Hello,

We sell recording gear to home and project studios, and we need a shock mount for side-address studio microphones. Our customers record in rooms with wooden floors, and footfall reaches the microphone through the stand. We expect to sell 50,000 a year.

The microphones weigh 0.3 to 0.5 kg. The body is up to 55 mm across, and the centre of mass is about 50 mm beyond the stem's shoulder. The stem is plain, 20 to 26 mm in diameter and at least 30 mm long. A cable 5 to 6 mm thick plugs into its end, on a plug up to 21 mm across. The cable must not carry vibration past the mount.

The suspended microphone should bounce at 20 Hz or lower, with 5 mm of free movement every way. The grip must take any of these stems without tools or marks, and hold against a 20 N pull. Tilt should cover 180 degrees and stay at any angle, with half as much again in hand, at an easy finger torque of 1 N·m. Stands get knocked; allow for 3 g now and then.

It has to fit both common stand threads, 5/8-27 and 3/8-16. It ships assembled in a carton 220 x 125 x 95 mm inside, and should weigh 150 g at most so that light booms don't sink. Use is indoors, up to 40 °C.

Our ceiling is 6 euros ex works. We assemble ourselves, and buy from moulders, die casters, turners, sheet and wire shops, rubber and textile suppliers, platers and fastener stockists.

Regards,
Product manager, studio accessories

The designer's answer:

**What the microphone asks of the mount**

A 0.5 kg microphone weighs 4.9 N, and a 3 g knock makes that about 15 N. Its centre of mass lies about 60 mm from the middle of any grip on the stem, so the grip sees 0.3 N·m.

For a 20 Hz bounce with the lightest microphone, plus some 40 g of moving mount, the suspension may have at most (2π × 20)² × 0.34 kg = 5.4 N/mm.

**Hanging it softly in every direction**

Rubber buffers are the first option. Four of them share 5.4 N/mm, so each may have 1.35 N/mm in shear. In soft rubber (shear modulus 0.4 MPa) that is a peg 8 mm thick and 15 mm long. Along its length the peg is at least three times as stiff, so four side by side would bounce at about 35 Hz that way.

Elastic cord pulled zigzag between an outer ring and an inner cage is soft every way. I use two loops of stock 3 mm braided cord, one at each end of the cage, with eight free spans each. The front loop pulls the cage backward and the rear loop pulls it forward, so it centres itself. The cords are stretched by about a third.

A middling 3 mm cord then pulls 7.5 N and the two loops give about 7 N/mm, which is 23 Hz at 0.3 kg. The spread of 3 mm cords could make it 13 to 26 Hz. So I buy the cord by its pull as well as its thickness: 4 to 5 N when stretched by a third, from the soft end of that spread. Stiffness goes with pull, so the loops give at most 7 × 5 / 7.5 = 4.7 N/mm.

**A ring with its hooks inside the outline**

Hooks outside a plain ring would leave cord and lips standing proud, to be snagged and knocked. Instead the ring, 112 mm across to suit the 125 mm carton, has four inward bays, each with one hook for the front cord and one for the rear. A hook's stem lies on one side of the mould's parting and its lip on the other, so all eight form without slides. The ring's wall is 4 mm and its depth 13.5 mm.

The bays reach in to radius 42.5 mm. The cage's struts stand at 22.5 degrees to either side of them, with over 10 mm of clearance.

**One moulding for the cage**

Eight steel rods between two rings would mean 400,000 rods a year to cut, plate and press in. The 6 euro ceiling speaks against that. The base is 66 mm across, just less than the hoop's bore of about 67 mm, so base, eight struts and hoop draw straight out of one mould in ABS. The front cord passes inside the strut tips and leaves about 62 mm for the 55 mm body.

**Gripping 20 to 26 mm**

A side screw would mark the stem and push a 20 mm one 3 mm off centre. A plain split collet with 20 mm fingers would lean each finger by atan(3/20) = 8.5 degrees and touch only at the tips.

So four wedge jaws close in parallel on a soft TPE sleeve. A ring screwed into the back of the cage pushes them up 25 degree ramps. The sleeve's bore is 25.4 mm slack and can close to 18.6 mm. Going from 25.4 to 20 mm takes π × 5.4 = 17 mm out of its circumference; four slots, 4.6 mm wide at the mouth, give 18.4 mm there. Toward their narrower ends and behind them the rubber folds outward between the jaws.

The ring's thread has two starts and a 5 mm lead, so going from 26 to 20 mm takes about 1.3 turns. It rises only 2.3 degrees and cannot be driven back by the jaws. At 1 N·m, with friction of 0.2 at thread and face, the ring pushes with about 115 N. Less friction and the force that closes the rubber, I estimate that the jaws press with about 100 N in all. At 0.8 between rubber and stem, that holds up to 80 N.

The ring's bore is 33.5 mm, so a 21 mm plug reaches the stem's end from behind.

**Tilt that stays anywhere**

A toothed joint holds more, but only in steps. I use friction: a 6.2 mm tongue on the ring's neck, clamped between two fork cheeks by an M6 bolt.

The collet rides forward as it closes, so a microphone with a 20 mm stem sits furthest out. Its lever is √(98.5² + 38²) = 106 mm, which gives 0.52 N·m. The head's own weight brings it to about 0.6, and half as much again is 0.9 N·m.

At 1 N·m on the knob, thread and boss friction have arms of about 0.6 and 1.4 mm, so the bolt pulls about 490 N. Bending the cheeks uses about 100 N. The two faces then hold 390 N × 0.3 × 2 × 5 mm = 1.2 N·m.

**Two stand threads and a cable**

The fork's foot is tapped 5/8-27 directly. A brass insert would add weight and another part, against the cost aim. A turned aluminium adapter, threaded 3/8-16 inside, screws into the socket for the other stands.

The cable is pressed sideways into one 6 mm slot of the neck, looped, and brought back through a second. The plug never has to pass. A nib narrows each slot to 4.8 mm and keeps the cable in.

**Making 50,000**

- Frame, cage, fork, knob and cap are moulded in ABS, which is stiff enough and far from softening at 40 °C. The tongue's faces come from slides, without draft, so that they clamp flat. The fork's thick parts are cored.
- The soft sleeve is moulded in TPE, the jaws in PA6 and the clamp ring in acetal, so that unlike plastics slide on each other. The ring's thread is flatted at the mould's seam.
- The sleeves that close the cords are brass tube, plated and then crimped.
- Cord, M6 x 30 bolt, washer and nut are bought. A sample of each batch of cord is hung with weights: 0.4 kg may stretch it by a third at most, and 0.5 kg must stretch it by a third at least.

**Putting it together**

1. Crimp each cord into a loop.
2. Hold the cage in the frame and stretch both loops over struts and hooks.
3. Put the jaws in the collet, slide both in from behind and screw in the clamp ring.
4. Press the bolt into the knob and cement the cap over it.
5. Press the nut into the fork, insert the tongue, lay in the washer and run in the knob.
6. Screw in the adapter.

**Check against the brief**

- **Bounce of 20 Hz or lower:** not shown yet, as the sum passes by under a tenth; to be tested. With the stiffest cord accepted, √(4700 N/m / 0.34 kg) / 2π gives about 19 Hz at 0.3 kg, and 0.5 kg bounces at about 15 Hz. Rubber is stiffer in a quick bounce than in a slow pull, and the limit of 5.4 N/mm leaves only 15% for that. So the bounce at 0.3 kg has to be measured on samples, and so does how far a 0.5 kg microphone sags and nods. If it bounces faster than 20 Hz, the cord's upper limit of 5 N must come down.
- **5 mm of movement:** over 10 mm to the frame, unloaded. On the softest cord, of 7 × 4 / 7.5 = 3.7 N/mm, the heaviest microphone sags 5.3 / 3.7 = 1.4 mm. That leaves over 8 mm, so it is met if the nod takes no more than 3 mm.
- **Body of 55 mm, stems of 20 to 26 mm, plug of 21 mm:** met by size. The jaws open to 26.2 mm; how the rubber folds on a 20 mm stem is to be tested. A stem 30 mm long reaches right through the 22.5 mm sleeve.
- **20 N pull, no tools or marks:** by the sum up to 80 N at 1 N·m; to be tested. The user should hold the microphone while tightening. A 3 N·m twist held by the hoop alone would overload the thin struts. This stays open: they must be thicker than 3 mm, or the buyer must agree to a warning in the instructions. Whether the grip holds the microphone's 0.3 N·m, and three times that in a knock, has still to be worked out.
- **Tilt range:** met, 198 degrees.
- **Tilt holding, 0.9 N·m:** 1.2 N·m by the sum, but with no margin at the worst tolerances; to be tested. If it falls short, the tongue and cheeks need larger friction faces.
- **3 g knocks:** missed in the tilt plane, where the joint can slip; strength to be tested. The web beside the lower cable slot is 5.3 x 13.5 mm, so 15 N × 77 mm / 63 mm³ = 18 MPa, and perhaps 30 MPa at the slot's round end. The microphone's centre of mass lies up to 38 mm forward, which adds about 6 MPa of shear by twisting. ABS yields at about 40 MPa. This suits occasional knocks, not constant shaking. In the tilt plane a 3 g knock gives about 3 × 0.6 = 1.8 N·m, so the joint can slip and must then be set again. That is a miss until the friction faces of tongue and cheeks are made to hold 1.8 N·m, or the buyer, who has yet to be asked, allows the slip.
- **Cable of 5 to 6 mm:** fits by size; its hold at the nib, and how little vibration the slack loop passes, are to be tested.
- **Both stand threads:** met, with about 7.6 mm of the adapter engaged in the fork.
- **Carton:** met, at 194.5 x 112 x 82 mm.
- **150 g:** estimated at 117 g; to be weighed.
- **Up to 40 °C:** to be tested. At 2 N·m on the knob the ABS under the nut bears 980 N on some 48 mm², about 20 MPa, and slowly beds in. The nut needs a wider bearing face, and a pocket to suit, which aren't in the model yet; a round washer wouldn't pass through the hexagon that holds the nut.
- **6 euros:** not costed; suppliers' prices and our assembly time must be added up before release. The one-piece cage, stock cord, standard fasteners and socket without an insert serve it.

One more weak spot is the crimp. Soft cord presses less on the tube, so it should hold about 13 N an end against 5 N in the cord, but the brass is stretched nearly 20% in forming. First samples need a pull test and a look for cracks.

design.py (build123d, millimetres) builds the pieces and their assembly, and ends with product, the parts list, where each made piece names the folder of its shop programs. Its other words: bodies: what moves as one, the first standing still; joins: how the copies of a body hold; joints: a tree, each at 0 in the pose drawn; after: joints that move first; holds_by: the pair that keeps a setting, or hand, or load; stops: copies that meet at the end of a range; followers: pushed along until they touch; order: each copy with the way it comes from, and how far; show: about six seconds of the product at work; stands: false if it is held, hung or bolted down; mounted: what a wall, door or bench holds; set: formed after fitting; comes_out: pulls right out; along: threaded on before the wire is fixed; flexes: a piece that bends as the hinge; pushed: stays until it is moved on; slings: cloth or cord fast to two bodies; bends: pressed aside as the other moves; in_place: wound, tied or threaded where it sits; carries: the load of its use; yearly: how many are made in a year; spec: the ratings, loads, sizes and flows of such a product; lead: screwed in along its way.

FILE: design.py
"""Microphone shock mount: a cage with a rubber collet hangs on two elastic loops in a tilting frame."""
from math import atan, cos, degrees, radians, sin, sqrt, tan

from build123d import *


DRAFT, LEAST_DRAFT, SHUT_OFF_DRAFT = 1, 0.6, 3
PLAY, SNUG = 0.3, 0.15  # for mouldings that slide, and that are keyed or glued
TIGHT, CRUSH_RIB_D = 0.4, 0.8  # a press fit is made by crush ribs
ROOT_FILLET = 0.6  # in hidden inside corners
GATE_FLAT = 0.3  # sinks a gate's scar below a round face
GATE_ROOM = 0.7  # clear in front of a gate's scar, which stands up to 0.5 proud

# Frame
FRAME_R, FRAME_WALL, FRAME_DEPTH = 56, 4, 13.5
FRAME_EDGE, FRAME_CORNER, BAY_CORNER = 0.4, 0.7, 1.5
BAY_AT, BAY_R, BAY_ANGLE = 62, 15.5, 45
HOOK_NEAR, HOOK_FAR = 2.7, 7.7  # a hook's sides, from the middle of its bay
LIP_NEAR, LIP_FAR = 51, 53.2  # underside of its lip, from the ring's axis
NECK_W, NECK_END = 21, 86
NECK_NOTCH_W, NECK_NOTCH_R = 11.4, 56.7
CABLE_SLOT_W, CABLE_SLOT_PAST, CABLE_SLOTS = 6, 5.2, (65.3, 77.2)
NIB_R, NIB_T, NIB_AT, NIB_GAP = 3, 1.2, 6, 4.8  # a nib in the roof of each slot keeps a cable of 5 to 6 in its end
NECK_CORES = (-7.6, -59.4), (7.6, -58.8), (-7.2, -70.6), (7.2, -71.8), (7.2, -82.6), (0, -83.8)
NECK_CORE_D = 2
PIVOT_DROP, PIVOT_D = 98.5, 6.3
TONGUE_T, TONGUE_R, TONGUE_CORNER, TONGUE_ROOT = 6.2, 10, 4, 1.2

# Cage: z runs from the middle of the frame toward the open end
STRUTS, STRUT_T, STRUT_ANGLE, STRUT_CORNER, TIP_EDGE = 8, 3, 22.5, 1, 0.5
CAGE_R, CAGE_FRONT, CAGE_BACK = 37.5, 25, -31
MOUTH_R, HOOP_R, HOOP_BACK, FLANGE_T = 33.6, 36, 17.5, 1.8
BASE_R, BASE_FACE, BASE_HOLE_R = 33, -19.5, 21
FLOOR_T, CUP_R = 2.5, 31.2
FRONT_NOTCH_W, FRONT_SEAT = 8.2, 20.5
REAR_NOTCH_W, REAR_SEAT = 10, -25.5
HEEL_R, HEEL_L, HEEL_T, HEEL_CORNER = 34, 3, 2, 0.9
MARK_D, MARK_AT, MARK_DEPTH = 6.5, 27, 0.2  # ejector pin marks

# Stem clamp, for stems of 19 to 26, drawn with the collet slack. The ring pushes four jaws up ramps in the cage;
# they close parallel on the collet, and wedge stem, collet and ring tight in the cage.
JAWS, JAW_ANGLE = 4, 45
BORE, BORE_WIDE, BORE_SHUT = 25.4, 26.2, 18.6
COLLET_FACE, COLLET_BACK, COLLET_WALL, COLLET_LEAD = -18, -40.5, 1.8, 1.8
COLLAR_R, COLLAR_BACK, LUG_W, LUG_FACE = 18.3, -23.5, 3, -19
SLOT_W, SLOT_END_W, SLOT_END = 4.6, 3.2, -29.5  # a little wide, so that the fingers close on 19
PIP_W, PIP_H, PIP_L = 7, 1.4, 1.8
PAD_W, PAD_T, POCKET_FLOOR = 8, 1.7, -20.5
FIN_T, FIN_R, FIN_BACK = 3.2, 26, -32
RAMP_ANGLE, RAMP_START, RAMP_END = 25, -20.5, -29  # too steep to stick: the collet springs the jaws back
BRIDGE_R, BRIDGE_W, BRIDGE_FLANK = 26.2, 10, 60  # each ramp lies in a bridge over its way, which ties the slit barrel into a ring
BARREL_WALL, BARREL_END = 2.2, -42.5
PITCH, STARTS, RIDGE_H, RIDGE_BASE, RIDGE_CREST, RIDGE_PLAY = 2.5, 2, 1.1, 1.35, 0.9, 0.2  # it rises 2 degrees, and locks itself
RIDGE_TURNS = 3  # on the ring: it stays in its thread for 1 1/4 turns past the collet's widest bore
GRIP_R, GRIP_L, GRIP_WALL, GRIP_RIBS = 23.2, 6.5, 1.8, 36
JAW_ANGLES = [JAW_ANGLE + k * 360 / JAWS for k in range(JAWS)]
PAD_R, PAD_BACK = BORE / 2 + COLLET_WALL, COLLET_BACK + PIP_L
PAD_FRONT = POCKET_FLOOR - GATE_ROOM  # the gated nose stops short in its pocket: the fin pushes the collet
BARREL_R = BASE_HOLE_R - 0.2  # its bore at the thread
RIDGE_AT = BARREL_END + 0.9  # where the barrel's thread starts
LEAD = STARTS * PITCH
RING_BACK_OFF, RING_TRAVEL = (round((BORE - bore) / 2 / tan(radians(RAMP_ANGLE)), 1) for bore in (BORE_WIDE, BORE_SHUT))
GRIP_FACE = BARREL_END - RING_TRAVEL  # it stops against the barrel when the collet is shut

# Cords: 3 mm elastic, stretched by a third as fitted, which thins it
CORD_D, CORD_BEND = 2.6, 1.5
SLACK_D, CORD_FREE = 3, 350  # as cut
PULL_LEAST, PULL_MOST = 4, 5  # newtons, stretched by a third: a stiffer cord would bounce a light microphone above 20 Hz
CRIMP_D, CRIMP_WALL, CRIMP_L, CREASES, CREASE_R = 4, 0.3, 12, 2, 0.7  # the tube's bore takes the slack ends freely
DENTS, DENT_R, DENT_DEPTH, DENT_SLOPE, DENT_TURN = 2, 1.8, 1.8, 40, -45  # opposite the creases, one bites across each end, to 36% of its section
CRIMP_CORNER, CRIMP_AT = {1: 34, -1: 48}, {1: 8.6, -1: 11.5}  # the corner that ends each crimp's span, and its place along that
FRONT_CRIMP_RUN = (49.7, -1.2, -1.3), (49.2, 3.7, 13.6)

# Fork
FORK_PIVOT, FORK_TOP_R, FORK_SLOT_FLOOR = 30.5, 11, 16.5
FORK_SLOT_W = TONGUE_T  # at its floor; its draft leads the tongue in, and the knob bends the cheeks parallel
FORK_FOOT_W, FORK_TOP_W, FORK_FOOT_DEPTH = 24.6, 19, 24.6
FORK_SIDE_R, FORK_CROWN, FORK_EDGE = 25, 1.8, 1.2
NUT_SEAT, NUT_RECESS_D, NUT_RECESS_AT = 5.2, 13, 8.6
SOCKET_DEPTH, SOCKET_THREAD, SOCKET_CORE_D, SOCKET_MOUTH_D, SOCKET_LEAD = 12, 10.5, 15, 16.6, 1.4
CHEEK_WALL, CHEEK_POCKET = 2, 10.5
CORNER_CORES, CORNER_CORE_D, CORNER_CORE_L = (13.6, 16), 2.6, 23

# Adapter: 5/8-27 UNS outside and 3/8-16 UNC inside, the two microphone stand threads
STAND_D, STAND_PITCH = 15.875, 0.941
SMALL_D, SMALL_PITCH = 9.525, 1.588
HEAD_D, HEAD_H, HEAD_GAP, HEAD_CHAMFER = 22, 5.5, 4, 0.4
ROOT_D, RELIEF_W, NOSE_L, NOSE_CHAMFER, MOUTH_D = 14.4, 2, 3, 0.2, 10.5
COIN_L, COIN_W, COIN_DEPTH = 19, 2.5, 1.5
FORK_Z = HEAD_H + HEAD_GAP
ADAPTER_L = FORK_Z + SOCKET_DEPTH  # its nose is tightened against the socket's floor

# Knob, on an ISO 4017 M6 bolt with an ISO 4032 nut
BOLT_D, BOLT_L, BOLT_PITCH, HEX_AF, BOLT_HEAD_H, NUT_H = 6, 30, 1, 10, 4, 5.2
KNOB_SEAT, KNOB_TURN = 9.2, 13
WASHER_D, WASHER_BORE, WASHER_T = 12, 6.4, 1.6  # ISO 7089, sunk in the cheek under the knob
KNOB_L, KNOB_W, KNOB_END_R, KNOB_H, KNOB_WALL = 35, 17, 6, 10.5, 1.6
BOSS_D, BOSS_H = 14.5, 8.5
KNOB_RIBS, KNOB_RIB_D = 56, 1.1
CAP_AF, CAP_CHAMFER = 11, 0.2
CAP_H, CAP_NOTCH_W = 3, 2.5  # the cap sits on a ledge in the knob, above the bolt's head
KNOB_TOP = BOSS_H + KNOB_H
BOLT_SEAT = BOLT_L - KNOB_SEAT - NUT_SEAT - NUT_H  # the bolt ends flush with the nut

PIVOT_Z = FORK_Z + FORK_PIVOT
AXIS_Z = PIVOT_Z + PIVOT_DROP
TILT = 99  # each way, until the neck meets the fork
SWAY, SWAY_ANGLE = 22, -39  # the cage rocks about two opposite hooks until its hoop nears a bay


def polar(r, angle):
    return r * cos(radians(angle)), r * sin(radians(angle))


def drafted(profile, amount, angle=DRAFT):
    """A prism along z that narrows away from its profile (widens, if the angle is negative)."""
    way = (0, 0, 1 if amount > 0 else -1)
    prisms = []
    for face in profile.faces():
        prism = Solid.extrude(face, (0, 0, amount))
        prisms.append(prism.draft(prism.faces().sort_by(Axis.Z)[1:-1], Plane(face.center(), z_dir=way), angle))
    return prisms


def lens(width, radius):
    """Two arcs that meet on the x axis."""
    with BuildSketch() as shape:
        for side, mode in ((1, Mode.ADD), (-1, Mode.INTERSECT)):
            with Locations((0, side * (radius - width / 2))):
                Circle(radius, mode=mode)
    return shape.sketch


def hook_profiles(side, near, far):
    """Four hooks, one in each bay: side 1 are the front cord's, -1 the rear cord's."""
    with BuildSketch() as hooks:
        corners = [(near, -side * HOOK_NEAR), (far, -side * HOOK_FAR), (FRAME_R - 0.3, -side * HOOK_FAR), (FRAME_R, -side * HOOK_NEAR)]
        Polygon(*corners[::side], align=None, rotation=BAY_ANGLE)
        mirror(about=Plane.XZ)
        mirror(about=Plane.YZ)
    return hooks.sketch


def make_frame():
    """A ring with eight hooks, a neck and a tongue. The cable is looped out through one slot and back through the other."""
    with BuildSketch() as window:
        Rectangle(NECK_NOTCH_W, NECK_END, align=(Align.CENTER, Align.MAX))
        Circle(NECK_NOTCH_R, mode=Mode.INTERSECT)
        Circle(FRAME_R - FRAME_WALL)
        with PolarLocations(BAY_AT, 4, BAY_ANGLE):
            Circle(BAY_R + FRAME_WALL, mode=Mode.SUBTRACT)
        fillet([v for v in window.vertices() if abs(v.Y) > 1], FRAME_CORNER)
    with BuildSketch() as outline:
        Circle(FRAME_R)
        with PolarLocations(BAY_AT, 4, BAY_ANGLE):
            Circle(BAY_R, mode=Mode.SUBTRACT)
        fillet([v for v in outline.vertices() if abs(v.Y) > 1], BAY_CORNER)
        Rectangle(NECK_W, NECK_END, align=(Align.CENTER, Align.MAX))
        for side, drop in zip((1, -1), CABLE_SLOTS):
            with Locations((side * (NECK_W - CABLE_SLOT_PAST), -drop)):
                SlotOverall(2 * NECK_W, CABLE_SLOT_W, mode=Mode.SUBTRACT)
        fillet([v for v in outline.vertices() if abs(abs(v.X) - NECK_W / 2) < 0.01], FRAME_CORNER)
        add(window.sketch, mode=Mode.SUBTRACT)
    root = BAY_AT - BAY_R - 1
    stems = {side: hook_profiles(side, root, root) for side in (1, -1)}
    lips = {side: hook_profiles(side, LIP_NEAR, LIP_FAR) for side in (1, -1)}
    with BuildPart() as frame:
        for side in (1, -1):  # a hook's stem is on one side of the parting, its lip on the other
            add(drafted(outline.sketch + stems[side] + lips[-side], side * FRAME_DEPTH / 2))
        levels = frame.edges().group_by(Axis.Z)
        fillet(levels[0] + levels[-1], FRAME_EDGE)
        with BuildSketch(Plane.XY.offset(-FRAME_DEPTH / 2), mode=Mode.PRIVATE) as cores:  # the neck's bars stay solid, its knots are cored
            with Locations(*NECK_CORES):
                Circle(NECK_CORE_D / 2)
        add(drafted(cores.sketch, FRAME_DEPTH - FRAME_WALL, LEAST_DRAFT), mode=Mode.SUBTRACT)
        with BuildSketch():
            for side, drop in zip((1, -1), CABLE_SLOTS):
                with Locations((side * (NIB_AT - CABLE_SLOT_PAST), NIB_GAP + NIB_R - CABLE_SLOT_W / 2 - drop)):
                    Circle(NIB_R)
        extrude(amount=NIB_T / 2, both=True)
        with BuildSketch(), Locations((0, -NECK_END)):  # fillets at the tongue's root
            Rectangle(TONGUE_T + 2 * TONGUE_ROOT, 2 * TONGUE_ROOT)
            with Locations((0, -TONGUE_ROOT)), GridLocations(TONGUE_T + 2 * TONGUE_ROOT, 0, 2, 1):
                Circle(TONGUE_ROOT, mode=Mode.SUBTRACT)
        extrude(amount=FRAME_DEPTH / 2 - TONGUE_ROOT, both=True)
        with BuildSketch(Plane.YZ) as tongue:
            with Locations((-PIVOT_DROP, 0)):
                Circle(TONGUE_R)
                Rectangle(PIVOT_DROP - NECK_END + 0.5, 2 * TONGUE_R, align=(Align.MIN, Align.CENTER))
                Circle(PIVOT_D / 2, mode=Mode.SUBTRACT)
            fillet(tongue.vertices().group_by(Axis.X)[-1], TONGUE_CORNER)
        extrude(amount=TONGUE_T / 2, both=True)
        split(bisect_by=Plane.XZ.offset(PIVOT_DROP + TONGUE_R - GATE_FLAT), keep=Keep.BOTTOM)
    return frame.part


def cage_room():
    """The room for the microphone, from the base to the mouth."""
    return Solid.make_cone(BASE_R, MOUTH_R, CAGE_FRONT - BASE_FACE, Plane.XY.offset(BASE_FACE))


def front_notches():
    with BuildSketch(Plane.XY.offset(FRONT_SEAT)) as notches:
        with PolarLocations(HOOP_R, STRUTS, STRUT_ANGLE):
            Rectangle(FRONT_NOTCH_W, FRONT_NOTCH_W)
    return drafted(notches.sketch, CAGE_FRONT - FRONT_SEAT, -SHUT_OFF_DRAFT)


def ramp_z(radius):
    return RAMP_START - (radius - BASE_HOLE_R) / tan(radians(RAMP_ANGLE))


def ridges(root, way, start, turns):
    """The clamp's right-hand thread, rising from z = start; it stands outward (1) or inward (-1) on that radius."""
    with BuildPart() as ridge:
        with BuildSketch(Plane.XZ.shift_origin((root, 0, start))):
            half = [(-way * 0.3, RIDGE_BASE / 2 + 0.06), (way * RIDGE_H, RIDGE_CREST / 2)]
            Polygon(*half, *[(r, -z) for r, z in half[::-1]], align=None)
        sweep(path=Helix(LEAD, turns * LEAD, root, (0, 0, start), mode=Mode.PRIVATE), is_frenet=True)
    return [ridge.part.rotate(Axis.Z, k * 360 / STARTS) for k in range(STARTS)]


def jaw_ways():
    """A way through the barrel for each jaw's fin; its far end is the ramp."""
    near, far = BARREL_R - 2 * RIDGE_H, FIN_R + 1
    with BuildPart() as way:
        with BuildSketch(Plane.XZ):
            Polygon((near, ramp_z(near)), (near, BARREL_END), (far, BARREL_END), (far, ramp_z(far)), align=None)
        extrude(amount=FIN_T, both=True)
        with BuildSketch(Plane.XY.offset(BASE_FACE), mode=Mode.PRIVATE) as width:
            Rectangle(2 * CUP_R, FIN_T)
        add(drafted(width.sketch, BARREL_END - BASE_FACE, -LEAST_DRAFT), mode=Mode.INTERSECT)
    return [way.part.rotate(Axis.Z, angle) for angle in JAW_ANGLES]


def make_cage():
    """Base, struts and hoop are one moulding: the base is just smaller than the hoop's bore, so it draws straight.
    So does the barrel's thread, which goes round once and stands inside the base's hole."""
    floor, flange, barrel = BASE_FACE - FLOOR_T, CAGE_FRONT - FLANGE_T, BASE_HOLE_R + BARREL_WALL
    with BuildPart() as cage:
        with BuildSketch(Plane.XZ.rotated((0, 0, JAW_ANGLE))) as section:  # base cup with its barrel, and the flanged hoop
            Polygon((BASE_HOLE_R, BASE_FACE), (BARREL_R, RIDGE_AT + PITCH / 2), (BARREL_R, BARREL_END), (barrel - 0.2, BARREL_END), (barrel, floor),
                    (CUP_R - 0.1, floor), (CUP_R, CAGE_BACK), (BASE_R - 0.15, CAGE_BACK), (BASE_R, BASE_FACE), align=None)
            fillet([v for v in section.vertices() if abs(v.Y - floor) < 0.01], ROOT_FILLET)
            Polygon((BASE_R, HOOP_BACK), (HOOP_R - 0.1, HOOP_BACK), (HOOP_R, flange), (CAGE_R, flange), (CAGE_R, CAGE_FRONT),
                    (BASE_R, CAGE_FRONT), align=None)
        revolve(axis=Axis.Z)
        with BuildSketch(Plane.XY.offset(FRONT_SEAT), mode=Mode.PRIVATE) as struts:
            with PolarLocations(CAGE_R, STRUTS, STRUT_ANGLE):
                RectangleRounded(CAGE_R - CUP_R, STRUT_T, STRUT_CORNER, align=(Align.MAX, Align.CENTER))
        add(drafted(struts.sketch, CAGE_BACK - FRONT_SEAT, LEAST_DRAFT))
        add(cage_room(), mode=Mode.SUBTRACT)
        add(front_notches(), mode=Mode.SUBTRACT)
        with BuildSketch(Plane.XY.offset(FRONT_SEAT), mode=Mode.PRIVATE) as tips:
            with PolarLocations(CAGE_R, STRUTS, STRUT_ANGLE):
                RectangleRounded(CAGE_R - MOUTH_R, STRUT_T, STRUT_CORNER, align=(Align.MAX, Align.CENTER))
        add([tip.fillet(TIP_EDGE, tip.edges().group_by(Axis.Z)[-1]) for tip in drafted(tips.sketch, CAGE_FRONT - FRONT_SEAT, 2 * DRAFT)])
        with BuildSketch(Plane.XY.offset(REAR_SEAT), mode=Mode.PRIVATE) as notches:
            with PolarLocations(HEEL_R, STRUTS, STRUT_ANGLE):
                Rectangle(REAR_NOTCH_W, REAR_NOTCH_W)
        add(drafted(notches.sketch, CAGE_BACK - REAR_SEAT, -DRAFT), mode=Mode.SUBTRACT)
        with BuildSketch(Plane.XY.offset(REAR_SEAT), mode=Mode.PRIVATE) as heels:  # rounded, for the rear cord
            with PolarLocations(HEEL_R, STRUTS, STRUT_ANGLE):
                RectangleRounded(HEEL_L, HEEL_T, HEEL_CORNER, align=(Align.MIN, Align.CENTER))
        add(drafted(heels.sketch, CAGE_BACK - REAR_SEAT, LEAST_DRAFT))
        with BuildSketch(Plane.XY.offset(floor), mode=Mode.PRIVATE) as bridges:
            with PolarLocations(barrel - 1, JAWS, JAW_ANGLE):
                Trapezoid(BRIDGE_W, BRIDGE_R - (barrel - 1), BRIDGE_FLANK, rotation=-90, align=(Align.CENTER, Align.MIN))
        add(drafted(bridges.sketch, RAMP_END - floor, LEAST_DRAFT))
        add(ridges(BARREL_R, -1, RIDGE_AT, 1 / STARTS), rotation=(0, 0, JAW_ANGLE))
        add(jaw_ways(), mode=Mode.SUBTRACT)
        with Locations((0, 0, BASE_FACE)), PolarLocations(MARK_AT, STRUTS):
            Cylinder(MARK_D / 2, 2 * MARK_DEPTH, mode=Mode.SUBTRACT)
    return cage.part


def collet_slots():
    with BuildSketch(Plane.XZ) as slot:
        with Locations((0, COLLET_FACE)):
            depth = COLLET_FACE - SLOT_END
            Polygon((SLOT_W / 2, 0), (-SLOT_W / 2, 0), (-SLOT_END_W / 2, -depth), (SLOT_END_W / 2, -depth), align=None)
        fillet(slot.vertices().group_by(Axis.Y)[0], ROOT_FILLET)
    return [extrude(slot.sketch.rotate(Axis.Z, angle), BASE_HOLE_R, mode=Mode.PRIVATE) for angle in JAW_ANGLES]


def pads(count, thickness=PAD_T, width=PAD_W):
    """The section of the jaws' pads, on the collet's tail."""
    with BuildSketch() as section:
        with PolarLocations(PAD_R, count):
            Rectangle(4 * thickness, width)
        Circle(PAD_R + thickness, mode=Mode.INTERSECT)
        Circle(PAD_R, mode=Mode.SUBTRACT)
    return section.sketch


def make_collet():
    """A soft sleeve, Shore 55 A. On a thin stem the slots close, and the tail folds outward between the jaws."""
    bore = BORE / 2
    with BuildPart() as collet:
        with BuildSketch(Plane.XZ):
            Polygon((bore + COLLET_LEAD, COLLET_FACE), (bore, COLLET_FACE - COLLET_LEAD), (bore, COLLET_BACK), (PAD_R, COLLET_BACK),
                    (PAD_R, SLOT_END), (COLLAR_R + 0.1, COLLAR_BACK), (COLLAR_R, COLLET_FACE), align=None)
        revolve(axis=Axis.Z)
        with BuildSketch(Plane.XY.offset(COLLAR_BACK)):  # each jaw lies in a channel, its nose in a pocket and its heel against a pip
            add(pads(JAWS, COLLAR_R + 1 - PAD_R))
        extrude(amount=SLOT_END - COLLAR_BACK, mode=Mode.SUBTRACT)
        with BuildSketch(Plane.XY.offset(COLLAR_BACK), mode=Mode.PRIVATE) as lugs:
            with PolarLocations(BARREL_R - 0.1, 2, 90):
                Rectangle(BARREL_R - COLLAR_R + 1, LUG_W, align=(Align.MAX, Align.CENTER))
        add(drafted(lugs.sketch, LUG_FACE - COLLAR_BACK))
        with BuildSketch(Plane.XY.offset(COLLAR_BACK)):
            add(pads(JAWS))
        extrude(amount=POCKET_FLOOR - COLLAR_BACK, mode=Mode.SUBTRACT)
        with BuildSketch(Plane.XY.offset(COLLET_BACK)):
            add(pads(JAWS, PIP_H, PIP_W))
        extrude(amount=PIP_L)
        add(collet_slots(), mode=Mode.SUBTRACT)
    return collet.part


def make_jaw():
    # A pad on the collet's back, and a fin that lies on the ramp
    shoulder = BASE_HOLE_R + (RAMP_START - COLLAR_BACK) * tan(radians(RAMP_ANGLE))
    with BuildPart() as jaw:
        with BuildSketch(Plane.XZ) as fin:
            Polygon((PAD_R + 1, COLLAR_BACK), (PAD_R + 1, FIN_BACK), (FIN_R, FIN_BACK + 0.1), (FIN_R, ramp_z(FIN_R)),
                    (shoulder + 0.1, ramp_z(shoulder + 0.1)), align=None)
        extrude(amount=FIN_T / 2, both=True)
        with BuildSketch(mode=Mode.PRIVATE) as width:
            Rectangle(FIN_T, -4 * FIN_BACK)
        add(Plane.YZ.offset(PAD_R) * drafted(width.sketch, FIN_R, LEAST_DRAFT)[0], mode=Mode.INTERSECT)
        with BuildSketch(Plane.XY.offset(PAD_BACK)):
            add(pads(1))
        extrude(amount=PAD_FRONT - PAD_BACK)
    return jaw.part

def make_clamp_ring():
    # It screws into the cage's barrel, and its face pushes the jaws' fins
    bore, root, rim = BORE_WIDE / 2 + COLLET_WALL + PAD_T + SNUG, BARREL_R - RIDGE_H - RIDGE_PLAY, GRIP_R + 0.9
    plate, back = GRIP_FACE - GRIP_WALL, GRIP_FACE - GRIP_L
    with BuildPart() as ring:
        with BuildSketch(Plane.XZ) as section:
            Polygon((bore, FIN_BACK), (root - GRIP_WALL, plate), (GRIP_R - GRIP_WALL, plate), (GRIP_R - GRIP_WALL + 0.1, back), (GRIP_R - 0.1, back),
                    (GRIP_R, plate), (rim, plate), (rim, GRIP_FACE), (root, GRIP_FACE), (root, FIN_BACK), align=None)
            fillet([v for v in section.vertices() if abs(v.Y - plate) < 0.01 and v.X < GRIP_R - 1], ROOT_FILLET)
        revolve(axis=Axis.Z)
        add(ridges(root, 1, RIDGE_AT - 2.5 * PITCH, RIDGE_TURNS))
        with BuildSketch(Plane.XY.offset(GRIP_FACE)):  # the thread is flatted along the mould's seam
            Circle(rim)
            Rectangle(2 * root - 0.2, 2 * rim, mode=Mode.SUBTRACT)
        extrude(amount=FIN_BACK - GRIP_FACE, mode=Mode.SUBTRACT)
        with Locations((0, 0, plate)), PolarLocations(GRIP_R - 0.3, GRIP_RIBS, 180 / GRIP_RIBS):
            Cone(0.9, 1.1, plate - back - 0.5, align=(Align.CENTER, Align.CENTER, Align.MAX))
    return ring.part


def cord_corners(side):
    """Corners and bend radii of the front (1) or rear (-1) loop; the crimp lies between the last and the first."""
    c = CORD_D / 2
    if side > 0:
        z, lie, wrap, leave, turn = FRONT_SEAT + c, HOOP_R + c, STRUT_T / 2 + c, FRONT_NOTCH_W / 2 - c, STRUT_CORNER + c
    else:
        z, lie, wrap, leave, turn = REAR_SEAT - c, BASE_R + c, STRUT_T / 2, REAR_NOTCH_W / 2 - c, HEEL_CORNER + c

    def post(angle):
        """In through a notch, round the inner side of the strut's end, and out again."""
        spots = [(sqrt(lie**2 - leave**2), -leave, CORD_BEND), ((MOUTH_R if side > 0 else HEEL_R) - c, -wrap, turn)]
        spots += [(x, -y, r) for x, y, r in spots[::-1]]
        return [(Vector(x, y, z).rotate(Axis.Z, angle), r) for x, y, r in spots]

    left, right = sorted((-side * (HOOK_FAR + c), -side * (HOOK_NEAR - c)))  # over the bay's edge and behind the hook
    edge, behind = side * (FRAME_DEPTH / 2 + c / 2), -side * c
    hook = [(Vector(BAY_AT - sqrt((BAY_R - c)**2 - y**2), y, h).rotate(Axis.Z, BAY_ANGLE), CORD_BEND)
            for y, h in ((left, edge), (left, behind), (right, behind), (right, edge))]
    quarter = [*post(STRUT_ANGLE), *hook, *post(90 - STRUT_ANGLE)]
    corners = []
    for k, (sx, sy) in enumerate(((1, 1), (-1, 1), (-1, -1), (1, -1))):  # between two quarters it lies along the cage
        corners.append((Vector(*polar(lie / cos(radians(STRUT_ANGLE) - leave / lie), 90 * k), z), 0.8 * lie))
        corners += [(Vector(sx * p.X, sy * p.Y, p.Z), r) for p, r in quarter[::sx * sy]]
    start = CRIMP_CORNER[side]
    if side > 0:  # the front crimp lies aslant in its bay
        corners[start - 1:start + 1] = [(Vector(p).rotate(Axis.Z, 180 + BAY_ANGLE), CORD_BEND) for p in FRONT_CRIMP_RUN]
    return corners[start:] + corners[:start]


def crimp_plane(side):
    (first, _), *_, (last, _) = cord_corners(side)
    way = (first - last).normalized()
    return Plane(Plane(last + way * CRIMP_AT[side], z_dir=way) * Rot(Z=DENT_TURN))


def make_cord(side):
    joint = crimp_plane(side)
    points, radii = zip(*cord_corners(side))
    with BuildPart() as cord:
        with BuildLine():
            FilletPolyline(joint.offset(CRIMP_L / 2).origin, *points, joint.offset(-CRIMP_L / 2).origin, radius=radii)
        with BuildSketch(joint.offset(CRIMP_L / 2)):
            Circle(CORD_D / 2)
        sweep()
        add(joint * crimped(CRIMP_WALL - 0.1))  # its ends, squeezed in the sleeve
        with BuildSketch(joint):
            Circle(CRIMP_D / 2)
        extrude(amount=0.1, both=True, mode=Mode.SUBTRACT)
    return cord.part


def crimped(inset):
    """The room inside the crimp's outer face, or inside its wall."""
    with BuildPart() as room:
        with BuildSketch():
            Circle(CRIMP_D / 2 - inset)
            with PolarLocations(CRIMP_D / 2, CREASES, 90 + 90 / CREASES, 180):
                Circle(CREASE_R + inset, mode=Mode.SUBTRACT)
        extrude(amount=CRIMP_L / 2, both=True)
        with BuildSketch(Plane.XZ) as dents:
            tip = CRIMP_D / 2 - DENT_DEPTH + DENT_R - (DENT_R + inset) / cos(radians(DENT_SLOPE))
            with Locations((tip, 0)), GridLocations(0, CRIMP_L / DENTS, 1, DENTS):
                Polygon((0, 0), polar(CRIMP_D, DENT_SLOPE - 90), polar(CRIMP_D, 90 - DENT_SLOPE), align=None)
            fillet(dents.vertices().group_by(Axis.X)[0], DENT_R + inset)
        extrude(amount=CRIMP_D, both=True, mode=Mode.SUBTRACT)
    return room.part


def make_crimp_sleeve():
    with BuildPart() as sleeve:
        add(crimped(0))
        add(crimped(CRIMP_WALL), mode=Mode.SUBTRACT)
    return sleeve.part


def tapered_hexagon(plane, flats, height, ribbed=False):
    """A hexagon that widens from the plane by its draft; ribbed, it is a pocket with a crush rib on each flat."""
    with BuildSketch() as hexagon:
        RegularPolygon(flats / 2, 6, major_radius=False)
        if ribbed:
            with PolarLocations((HEX_AF - TIGHT + CRUSH_RIB_D) / 2, 6, 30):
                Circle(CRUSH_RIB_D / 2, mode=Mode.SUBTRACT)
    return plane * drafted(hexagon.sketch, height, -LEAST_DRAFT)[0]


def fork_slot():
    with BuildSketch(Plane.XY.offset(FORK_SLOT_FLOOR)) as floor:
        Rectangle(FORK_SLOT_W, 1.5 * FORK_FOOT_DEPTH)
    return drafted(floor.sketch, 2 * FORK_PIVOT, -LEAST_DRAFT)[0]


def make_fork():
    half = FORK_FOOT_W / 2 + 0.5
    with BuildPart() as fork:
        for x, less in ((-half, FORK_CROWN), (0, 0), (half, FORK_CROWN)):  # crowned front, top and back
            with BuildSketch(Plane.YZ.offset(x)):
                with BuildLine():
                    lean = degrees(atan((FORK_FOOT_DEPTH / 2 - FORK_TOP_R) / FORK_PIVOT))
                    arch = CenterArc((0, FORK_PIVOT), FORK_TOP_R - less, lean, 180 - 2 * lean)
                    Polyline(arch @ 1, (less - FORK_FOOT_DEPTH / 2, 0), (FORK_FOOT_DEPTH / 2 - less, 0), arch @ 0)
                make_face()
        loft()
        for z, width in ((-1, FORK_FOOT_W), (FORK_PIVOT + FORK_TOP_R + 1, FORK_TOP_W)):  # bulged, tapering sides
            with BuildSketch(Plane.XY.offset(z)):
                add(lens(width, FORK_SIDE_R), rotation=90)
        loft(ruled=True, mode=Mode.INTERSECT)
        sides = fork.faces().sort_by(Axis.X)
        fillet({*sides[0].edges(), *sides[-1].edges(), *fork.faces().sort_by(Axis.Z)[0].edges()}, FORK_EDGE)
        split(bisect_by=Plane.ZX.offset(FORK_FOOT_DEPTH / 2 - GATE_FLAT), keep=Keep.BOTTOM)
        add(fork_slot(), mode=Mode.SUBTRACT)
        for side, seat in ((-1, KNOB_SEAT), (1, NUT_SEAT)):
            pivot = Plane((0, 0, FORK_PIVOT), x_dir=(0, 0, 1), z_dir=(side, 0, 0))
            add(Solid.make_cone(PIVOT_D / 2 - 0.1, PIVOT_D / 2, seat, pivot), mode=Mode.SUBTRACT)
        add(tapered_hexagon(pivot.offset(NUT_SEAT), HEX_AF + SNUG, half, ribbed=True), mode=Mode.SUBTRACT)
        with BuildSketch(pivot.offset(NUT_RECESS_AT)):
            Circle(NUT_RECESS_D / 2)
        extrude(amount=half, mode=Mode.SUBTRACT)
        for seat, d in ((KNOB_SEAT - WASHER_T, WASHER_D + PLAY), (KNOB_SEAT - PLAY, BOSS_D + 2 * PLAY)):  # the washer's seat, and room for the boss
            with BuildSketch(pivot.offset(-seat)):
                Circle(d / 2)
            extrude(amount=-half, mode=Mode.SUBTRACT)
        with Locations(-Plane.XY):  # 5/8-27 UNS socket with a lead-in
            CounterBoreHole(SOCKET_CORE_D / 2, STAND_D / 2, SOCKET_THREAD, SOCKET_DEPTH)
        Cone(SOCKET_MOUTH_D / 2, SOCKET_CORE_D / 2, SOCKET_LEAD, align=(Align.CENTER, Align.CENTER, Align.MIN), mode=Mode.SUBTRACT)
        with BuildSketch(Plane.XY.offset(SOCKET_DEPTH), mode=Mode.PRIVATE) as pockets:  # the cheeks are cored from the socket
            Circle(ROOT_D / 2)
            Rectangle(TONGUE_T + 2 * CHEEK_WALL, ROOT_D, mode=Mode.SUBTRACT)
            fillet([v for v in pockets.vertices() if abs(v.Y) > 1], 0.7)
        add(drafted(pockets.sketch, CHEEK_POCKET, LEAST_DRAFT), mode=Mode.SUBTRACT)
        with BuildSketch(mode=Mode.PRIVATE) as corners:  # and the corners from the foot
            with GridLocations(*CORNER_CORES, 2, 2):
                Circle(CORNER_CORE_D / 2)
        add(drafted(corners.sketch, CORNER_CORE_L, LEAST_DRAFT), mode=Mode.SUBTRACT)
    return fork.part


def make_adapter():
    """Threaded inside and out; the head has a straight knurl and a coin slot."""
    bore, root, crest = SMALL_D / 2, ROOT_D / 2, STAND_D / 2
    with BuildPart() as adapter:
        with BuildSketch(Plane.XZ) as section:
            Polygon((bore, 0), (HEAD_D / 2, 0), (HEAD_D / 2, HEAD_H), (root, HEAD_H), (root, HEAD_H + RELIEF_W),
                    (crest, HEAD_H + RELIEF_W), (crest, ADAPTER_L - NOSE_L - crest + root), (root, ADAPTER_L - NOSE_L),
                    (root, ADAPTER_L), (bore, ADAPTER_L), align=None)
            chamfer(section.vertices().group_by(Axis.X)[-1], HEAD_CHAMFER)
            chamfer(section.vertices().group_by(Axis.Y)[-1], NOSE_CHAMFER)
            chamfer(section.vertices().group_by(Axis.Y)[0].sort_by(Axis.X)[0], MOUTH_D / 2 - bore)
        revolve(axis=Axis.Z)
        with BuildSketch():
            SlotOverall(COIN_L, COIN_W)
        extrude(amount=COIN_DEPTH, mode=Mode.SUBTRACT)
    return adapter.part


def knob_oval(inset=0):
    reach, rise = KNOB_L / 2 - KNOB_END_R, KNOB_W / 2 - KNOB_END_R
    with BuildSketch() as oval:
        add(lens(KNOB_W - 2 * inset, KNOB_END_R - inset + (reach**2 + rise**2) / (2 * rise)))
        fillet(oval.vertices(), KNOB_END_R - inset)
    return oval.sketch


def make_knob():
    rim, ledge, oval = Plane.XY.offset(BOSS_H), Plane.XY.offset(KNOB_TOP - CAP_H), knob_oval()
    with BuildSketch(rim) as ribs:
        with Locations(*(oval.wire() @ (k / KNOB_RIBS) for k in range(KNOB_RIBS))):
            Circle(KNOB_RIB_D / 2)
    with BuildSketch(rim) as hollow:  # with a web from the boss to each end
        add(knob_oval(KNOB_WALL))
        Rectangle(KNOB_L, 0.7 * KNOB_WALL, mode=Mode.SUBTRACT)
        Circle(BOSS_D / 2, mode=Mode.SUBTRACT)
        fillet(hollow.vertices().sort_by(lambda v: abs(v.Y))[-4:], ROOT_FILLET)
    with BuildPart() as knob:
        add(drafted(rim * oval, KNOB_H))
        fillet(knob.edges().group_by(Axis.Z)[-1], 0.4)
        add(drafted(ribs.sketch, KNOB_H - 0.5))
        add(drafted(hollow.sketch, KNOB_H - KNOB_WALL), mode=Mode.SUBTRACT)
        Cone(BOSS_D / 2 - 0.1, BOSS_D / 2, BOSS_H, align=(Align.CENTER, Align.CENTER, Align.MIN))
        add(Solid.make_cone(PIVOT_D / 2 + 0.1, PIVOT_D / 2, BOLT_SEAT), mode=Mode.SUBTRACT)
        add(tapered_hexagon(Plane.XY.offset(BOLT_SEAT), HEX_AF + SNUG, KNOB_H, ribbed=True), mode=Mode.SUBTRACT)
        add(tapered_hexagon(ledge, CAP_AF, KNOB_H), mode=Mode.SUBTRACT)
        with BuildSketch(ledge), PolarLocations(0, 3, 90):  # a notch under each flat, for the cap's gate scar whichever way it goes in
            Rectangle(CAP_AF, CAP_NOTCH_W)
        extrude(amount=-GATE_ROOM, mode=Mode.SUBTRACT)
    return knob.part


def make_knob_cap():
    with BuildPart() as cap:
        with BuildSketch():
            RegularPolygon((CAP_AF - SNUG) / 2, 6, major_radius=False)
        extrude(amount=CAP_H)
        chamfer(cap.edges().group_by(Axis.Z)[-1], CAP_CHAMFER)
        with BuildSketch():  # hollow underneath
            Circle(CAP_AF / 2 - KNOB_WALL)
        extrude(amount=CAP_H - KNOB_WALL, taper=DRAFT, mode=Mode.SUBTRACT)
    return cap.part


def hexagon_head(height):
    """An M6 hexagon with its corners turned off."""
    with BuildPart() as head:
        Cylinder(0.6 * HEX_AF, height, align=(Align.CENTER, Align.CENTER, Align.MIN))
        chamfer(head.edges().filter_by(GeomType.CIRCLE), 0.09 * HEX_AF)
        with BuildSketch():
            RegularPolygon(HEX_AF / 2, 6, major_radius=False)
        extrude(amount=height, mode=Mode.INTERSECT)
    return head.part


def make_bolt():
    with BuildPart() as bolt:
        add(hexagon_head(BOLT_HEAD_H))
        Cylinder(BOLT_D / 2, BOLT_L, align=(Align.CENTER, Align.CENTER, Align.MAX))
        chamfer(bolt.edges().sort_by(Axis.Z)[0], 0.6)
    return bolt.part


def make_washer():
    with BuildPart() as washer:
        Cylinder(WASHER_D / 2, WASHER_T, align=(Align.CENTER, Align.CENTER, Align.MIN))
        Hole(WASHER_BORE / 2)
    return washer.part


def make_nut():
    with BuildPart() as nut:
        add(hexagon_head(NUT_H))
        Hole(BOLT_D / 2)
    return nut.part


if __name__ == "__main__":
    head = Location((0, 0, AXIS_Z), (90, 0, 0))
    screw = Location((-KNOB_SEAT, 0, PIVOT_Z), (0, -90, KNOB_TURN))
    jaw, sleeve = make_jaw(), make_crimp_sleeve()
    assembly = Compound(children=[
        Location((0, 0, 0)) * make_adapter(),  # Adapter-1
        Location((0, 0, FORK_Z)) * make_fork(),  # Fork-1
        Location((NUT_SEAT, 0, PIVOT_Z), (0, 90, 0)) * make_nut(),  # Nut-1
        screw * Pos(Z=-WASHER_T) * make_washer(),  # Washer-1
        screw * make_knob(),  # Knob-1
        screw * Pos(Z=BOLT_SEAT) * make_bolt(),  # Bolt-1
        screw * Pos(Z=KNOB_TOP - CAP_H) * make_knob_cap(),  # Knob cap-1
        head * make_frame(),  # Frame-1
        head * make_cage(),  # Cage-1
        head * Rot(Z=JAW_ANGLE) * make_collet(),  # Collet-1
        *[head * Rot(Z=angle) * jaw for angle in JAW_ANGLES],  # Jaw
        head * Rot(Z=JAW_ANGLE) * make_clamp_ring(),  # Clamp ring-1
        head * make_cord(1),  # Front cord-1
        head * make_cord(-1),  # Rear cord-1
        *[head * crimp_plane(side).location * sleeve for side in (1, -1)],  # Crimp sleeve
    ])

JAW_COPIES = [f"Jaw-{k + 1}" for k in range(JAWS)]
RING_TURN = 360 * RING_TRAVEL / LEAD
CORDS = ["Front cord-1", "Rear cord-1"]
STAND_THREAD = {"d": STAND_D, "pitch": STAND_PITCH}

product = {
    "name": "Microphone shock mount",
    "yearly": 50000,
    "pieces": {
        "Frame": {"folder": "frame", "material": "ABS", "finish": "black plastic"},
        "Cage": {"folder": "cage", "material": "ABS", "finish": "black plastic"},
        "Collet": {"folder": "collet", "material": "TPE", "finish": "black rubber"},
        "Jaw": {"folder": "jaw", "material": "PA6", "finish": "black plastic"},
        "Clamp ring": {"folder": "clamp_ring", "material": "acetal (POM)", "finish": "black plastic"},
        "Fork": {"folder": "fork", "material": "ABS", "finish": "black plastic",
                 "threads": [{"male": False, **STAND_THREAD, "from": [0, 0, 0], "to": [0, 0, SOCKET_THREAD]}]},
        "Knob": {"folder": "knob", "material": "ABS", "finish": "black plastic"},
        "Knob cap": {"folder": "knob_cap", "material": "ABS", "finish": "black plastic"},
        "Adapter": {"folder": "adapter", "material": "aluminium 6061-T6", "finish": "black anodised",
                    "threads": [{"male": True, **STAND_THREAD, "from": [0, 0, HEAD_H + RELIEF_W], "to": [0, 0, ADAPTER_L - NOSE_L]},
                                {"male": False, "d": SMALL_D, "pitch": SMALL_PITCH, "from": [0, 0, 0], "to": [0, 0, ADAPTER_L]}]},
        "Crimp sleeve": {"folder": "crimp_sleeve", "material": "brass C260", "finish": "nickel", "set": True},
        # The cord is a latex core in a polyester braid
        **{f"{end} cord": {"bought": f"braided elastic cord {SLACK_D} x {CORD_FREE} mm, {PULL_LEAST} to {PULL_MOST} N when stretched by a third, {end.lower()} loop",
                           "material": "rubber NR",
                           "finish": "black fabric"} for end in ("Front", "Rear")},
        "Bolt": {"bought": f"ISO4017 M{BOLT_D}x{BOLT_L}"},
        "Washer": {"bought": f"ISO7089 M{BOLT_D}"},
        "Nut": {"bought": f"ISO4032 M{BOLT_D}"},
    },
    "bodies": {
        "fork": ["Fork-1", "Adapter-1", "Nut-1", "Washer-1"],
        "knob": ["Knob-1", "Bolt-1", "Knob cap-1"],
        "frame": ["Frame-1", "Front cord-1", "Crimp sleeve-1"],
        "cage": ["Cage-1", "Rear cord-1", "Crimp sleeve-2"],
        "clamp ring": ["Clamp ring-1"],
        "collet": ["Collet-1"],
        **{f"jaw {k}": [copy] for k, copy in enumerate(JAW_COPIES, 1)},
    },
    "joins": [
        ["Nut-1", "Fork-1", "press"], ["Bolt-1", "Knob-1", "press"], ["Knob cap-1", "Knob-1", "glue"],
        *[[f"Crimp sleeve-{k}", cord, "crimp"] for k, cord in enumerate(CORDS, 1)],
        *[[cord, copy, "tie"] for cord in CORDS for copy in ("Frame-1", "Cage-1")],
    ],
    "joints": [
        {"name": "knob", "type": "screw", "on": "fork", "moves": "knob", "at": [0, 0, PIVOT_Z], "axis": [-1, 0, 0],
         "pitch": BOLT_PITCH, "range": [0, 6 * 360], "comes_out": True},
        {"name": "tilt", "type": "hinge", "on": "fork", "moves": "frame", "at": [0, 0, PIVOT_Z], "axis": [1, 0, 0],
         "range": [-TILT, TILT], "after": {"knob": 180}, "holds_by": ["Fork-1", "Frame-1"]},
        {"name": "sway", "type": "hinge", "on": "frame", "moves": "cage", "at": [0, CORD_D / 2, AXIS_Z],
         "axis": [cos(radians(SWAY_ANGLE)), 0, sin(radians(SWAY_ANGLE))], "range": [-SWAY, SWAY], "flexes": "Front cord-1"},
        {"name": "clamp", "type": "screw", "on": "cage", "moves": "clamp ring", "at": [0, 0, AXIS_Z], "axis": [0, -1, 0],
         "pitch": LEAD, "range": [360 * RING_BACK_OFF / LEAD, RING_TURN], "comes_out": True},
        {"name": "collet", "type": "slide", "on": "cage", "moves": "collet", "at": [0, 0, AXIS_Z], "axis": [0, -1, 0],
         "range": [RING_BACK_OFF, RING_TRAVEL + SNUG]},
        *[{"name": f"jaw {k}", "type": "slide", "on": "collet", "moves": f"jaw {k}", "at": [0, -FIN_BACK, AXIS_Z],
           "axis": [-cos(radians(angle)), 0, -sin(radians(angle))], "range": [(BORE - BORE_WIDE) / 2, (BORE - BORE_SHUT) / 2 + SNUG]}
          for k, angle in enumerate(JAW_ANGLES, 1)],
    ],
    "stops": [*[{"joint": "tilt", "at": end, "between": ["Frame-1", "Fork-1"]} for end in (-TILT, TILT)],
              {"joint": "clamp", "at": RING_TURN, "between": ["Clamp ring-1", "Cage-1"]}],
    "followers": [{"joint": "collet", "between": ["Jaw-1", "Clamp ring-1"], "pushed": True},
                  *[{"joint": f"jaw {k}", "between": [copy, "Cage-1"], "pushed": True} for k, copy in enumerate(JAW_COPIES, 1)]],
    "bends": [["Collet-1", copy] for copy in JAW_COPIES],
    "slings": [[cord, "frame", "cage"] for cord in CORDS],
    "order": [
        {"put": ["Fork-1"]},
        {"put": ["Nut-1"], "from": [1, 0, 0], "travel": 10},
        {"group": "head", "steps": [
            {"put": ["Cage-1"]},
            {"put": ["Frame-1"], "from": [0, 1, 0], "travel": 60},
            # Each cord's ends are crimped in its sleeve first, and the loop is then stretched over struts and hooks
            {"put": ["Rear cord-1"], "in_place": "wound"},
            {"put": ["Crimp sleeve-2"], "along": "Rear cord-1"},
            {"put": ["Front cord-1"], "in_place": "wound"},
            {"put": ["Crimp sleeve-1"], "along": "Front cord-1"},
            {"group": "grip", "steps": [{"put": ["Collet-1"]}, {"put": JAW_COPIES, "from": [0, 1, 0], "travel": 20}]},
            {"put": ["@grip"], "from": [0, 1, 0], "travel": 30},
            {"put": ["Clamp ring-1"], "from": [0, 1, 0], "travel": 15, "lead": LEAD, "at": [0, 0, AXIS_Z]}]},
        {"put": ["@head"], "from": [0, 0, 1], "travel": 30},
        {"put": ["Washer-1"], "from": [-1, 0, 0], "travel": 10},
        {"group": "screw", "steps": [
            {"put": ["Knob-1"]},
            {"put": ["Bolt-1"], "from": [-1, 0, 0], "travel": 45},
            {"put": ["Knob cap-1"], "from": [-1, 0, 0], "travel": 10}]},
        {"put": ["@screw"], "from": [-1, 0, 0], "travel": 30},
        {"put": ["Adapter-1"], "from": [0, 0, -1], "travel": 20},
    ],
    "show": [
        {"move": {"clamp": RING_TURN}, "seconds": 1.3},
        {"move": {"knob": 180}, "seconds": 0.7},
        {"move": {"tilt": -90}, "seconds": 1.7},
        {"move": {"knob": 0}, "seconds": 0.7},
        *[{"move": {"sway": share * SWAY}, "seconds": 0.3} for share in (0.3, -0.25, 0.15, -0.05, 0)],
    ],
    "carries": [{"on": ["Collet-1"], "newtons": 5}],
    "spec": {
        "mates": [["Adapter-1", "3/8-16"], ["Fork-1", "5/8-27"]],
        "loads": [{"joint": "tilt", "newton_metres": 0.9}, {"joint": "knob", "newton_metres": 2}, {"joint": "clamp", "newton_metres": 3},
                  *[{"on": "Frame-1", "newtons": 15, "way": way, "at": [0, 0, AXIS_Z]} for way in ([1, 0, 0], [0, 1, 0])]],  # a knock of 3 g
        "work": [{"drive": "clamp", "by": "hand", "out": "jaw 1", "travel": (BORE - BORE_SHUT) / 2, "newtons": 20}],
    },
    "stands": False,
    "mounted": ["Adapter-1"],
}
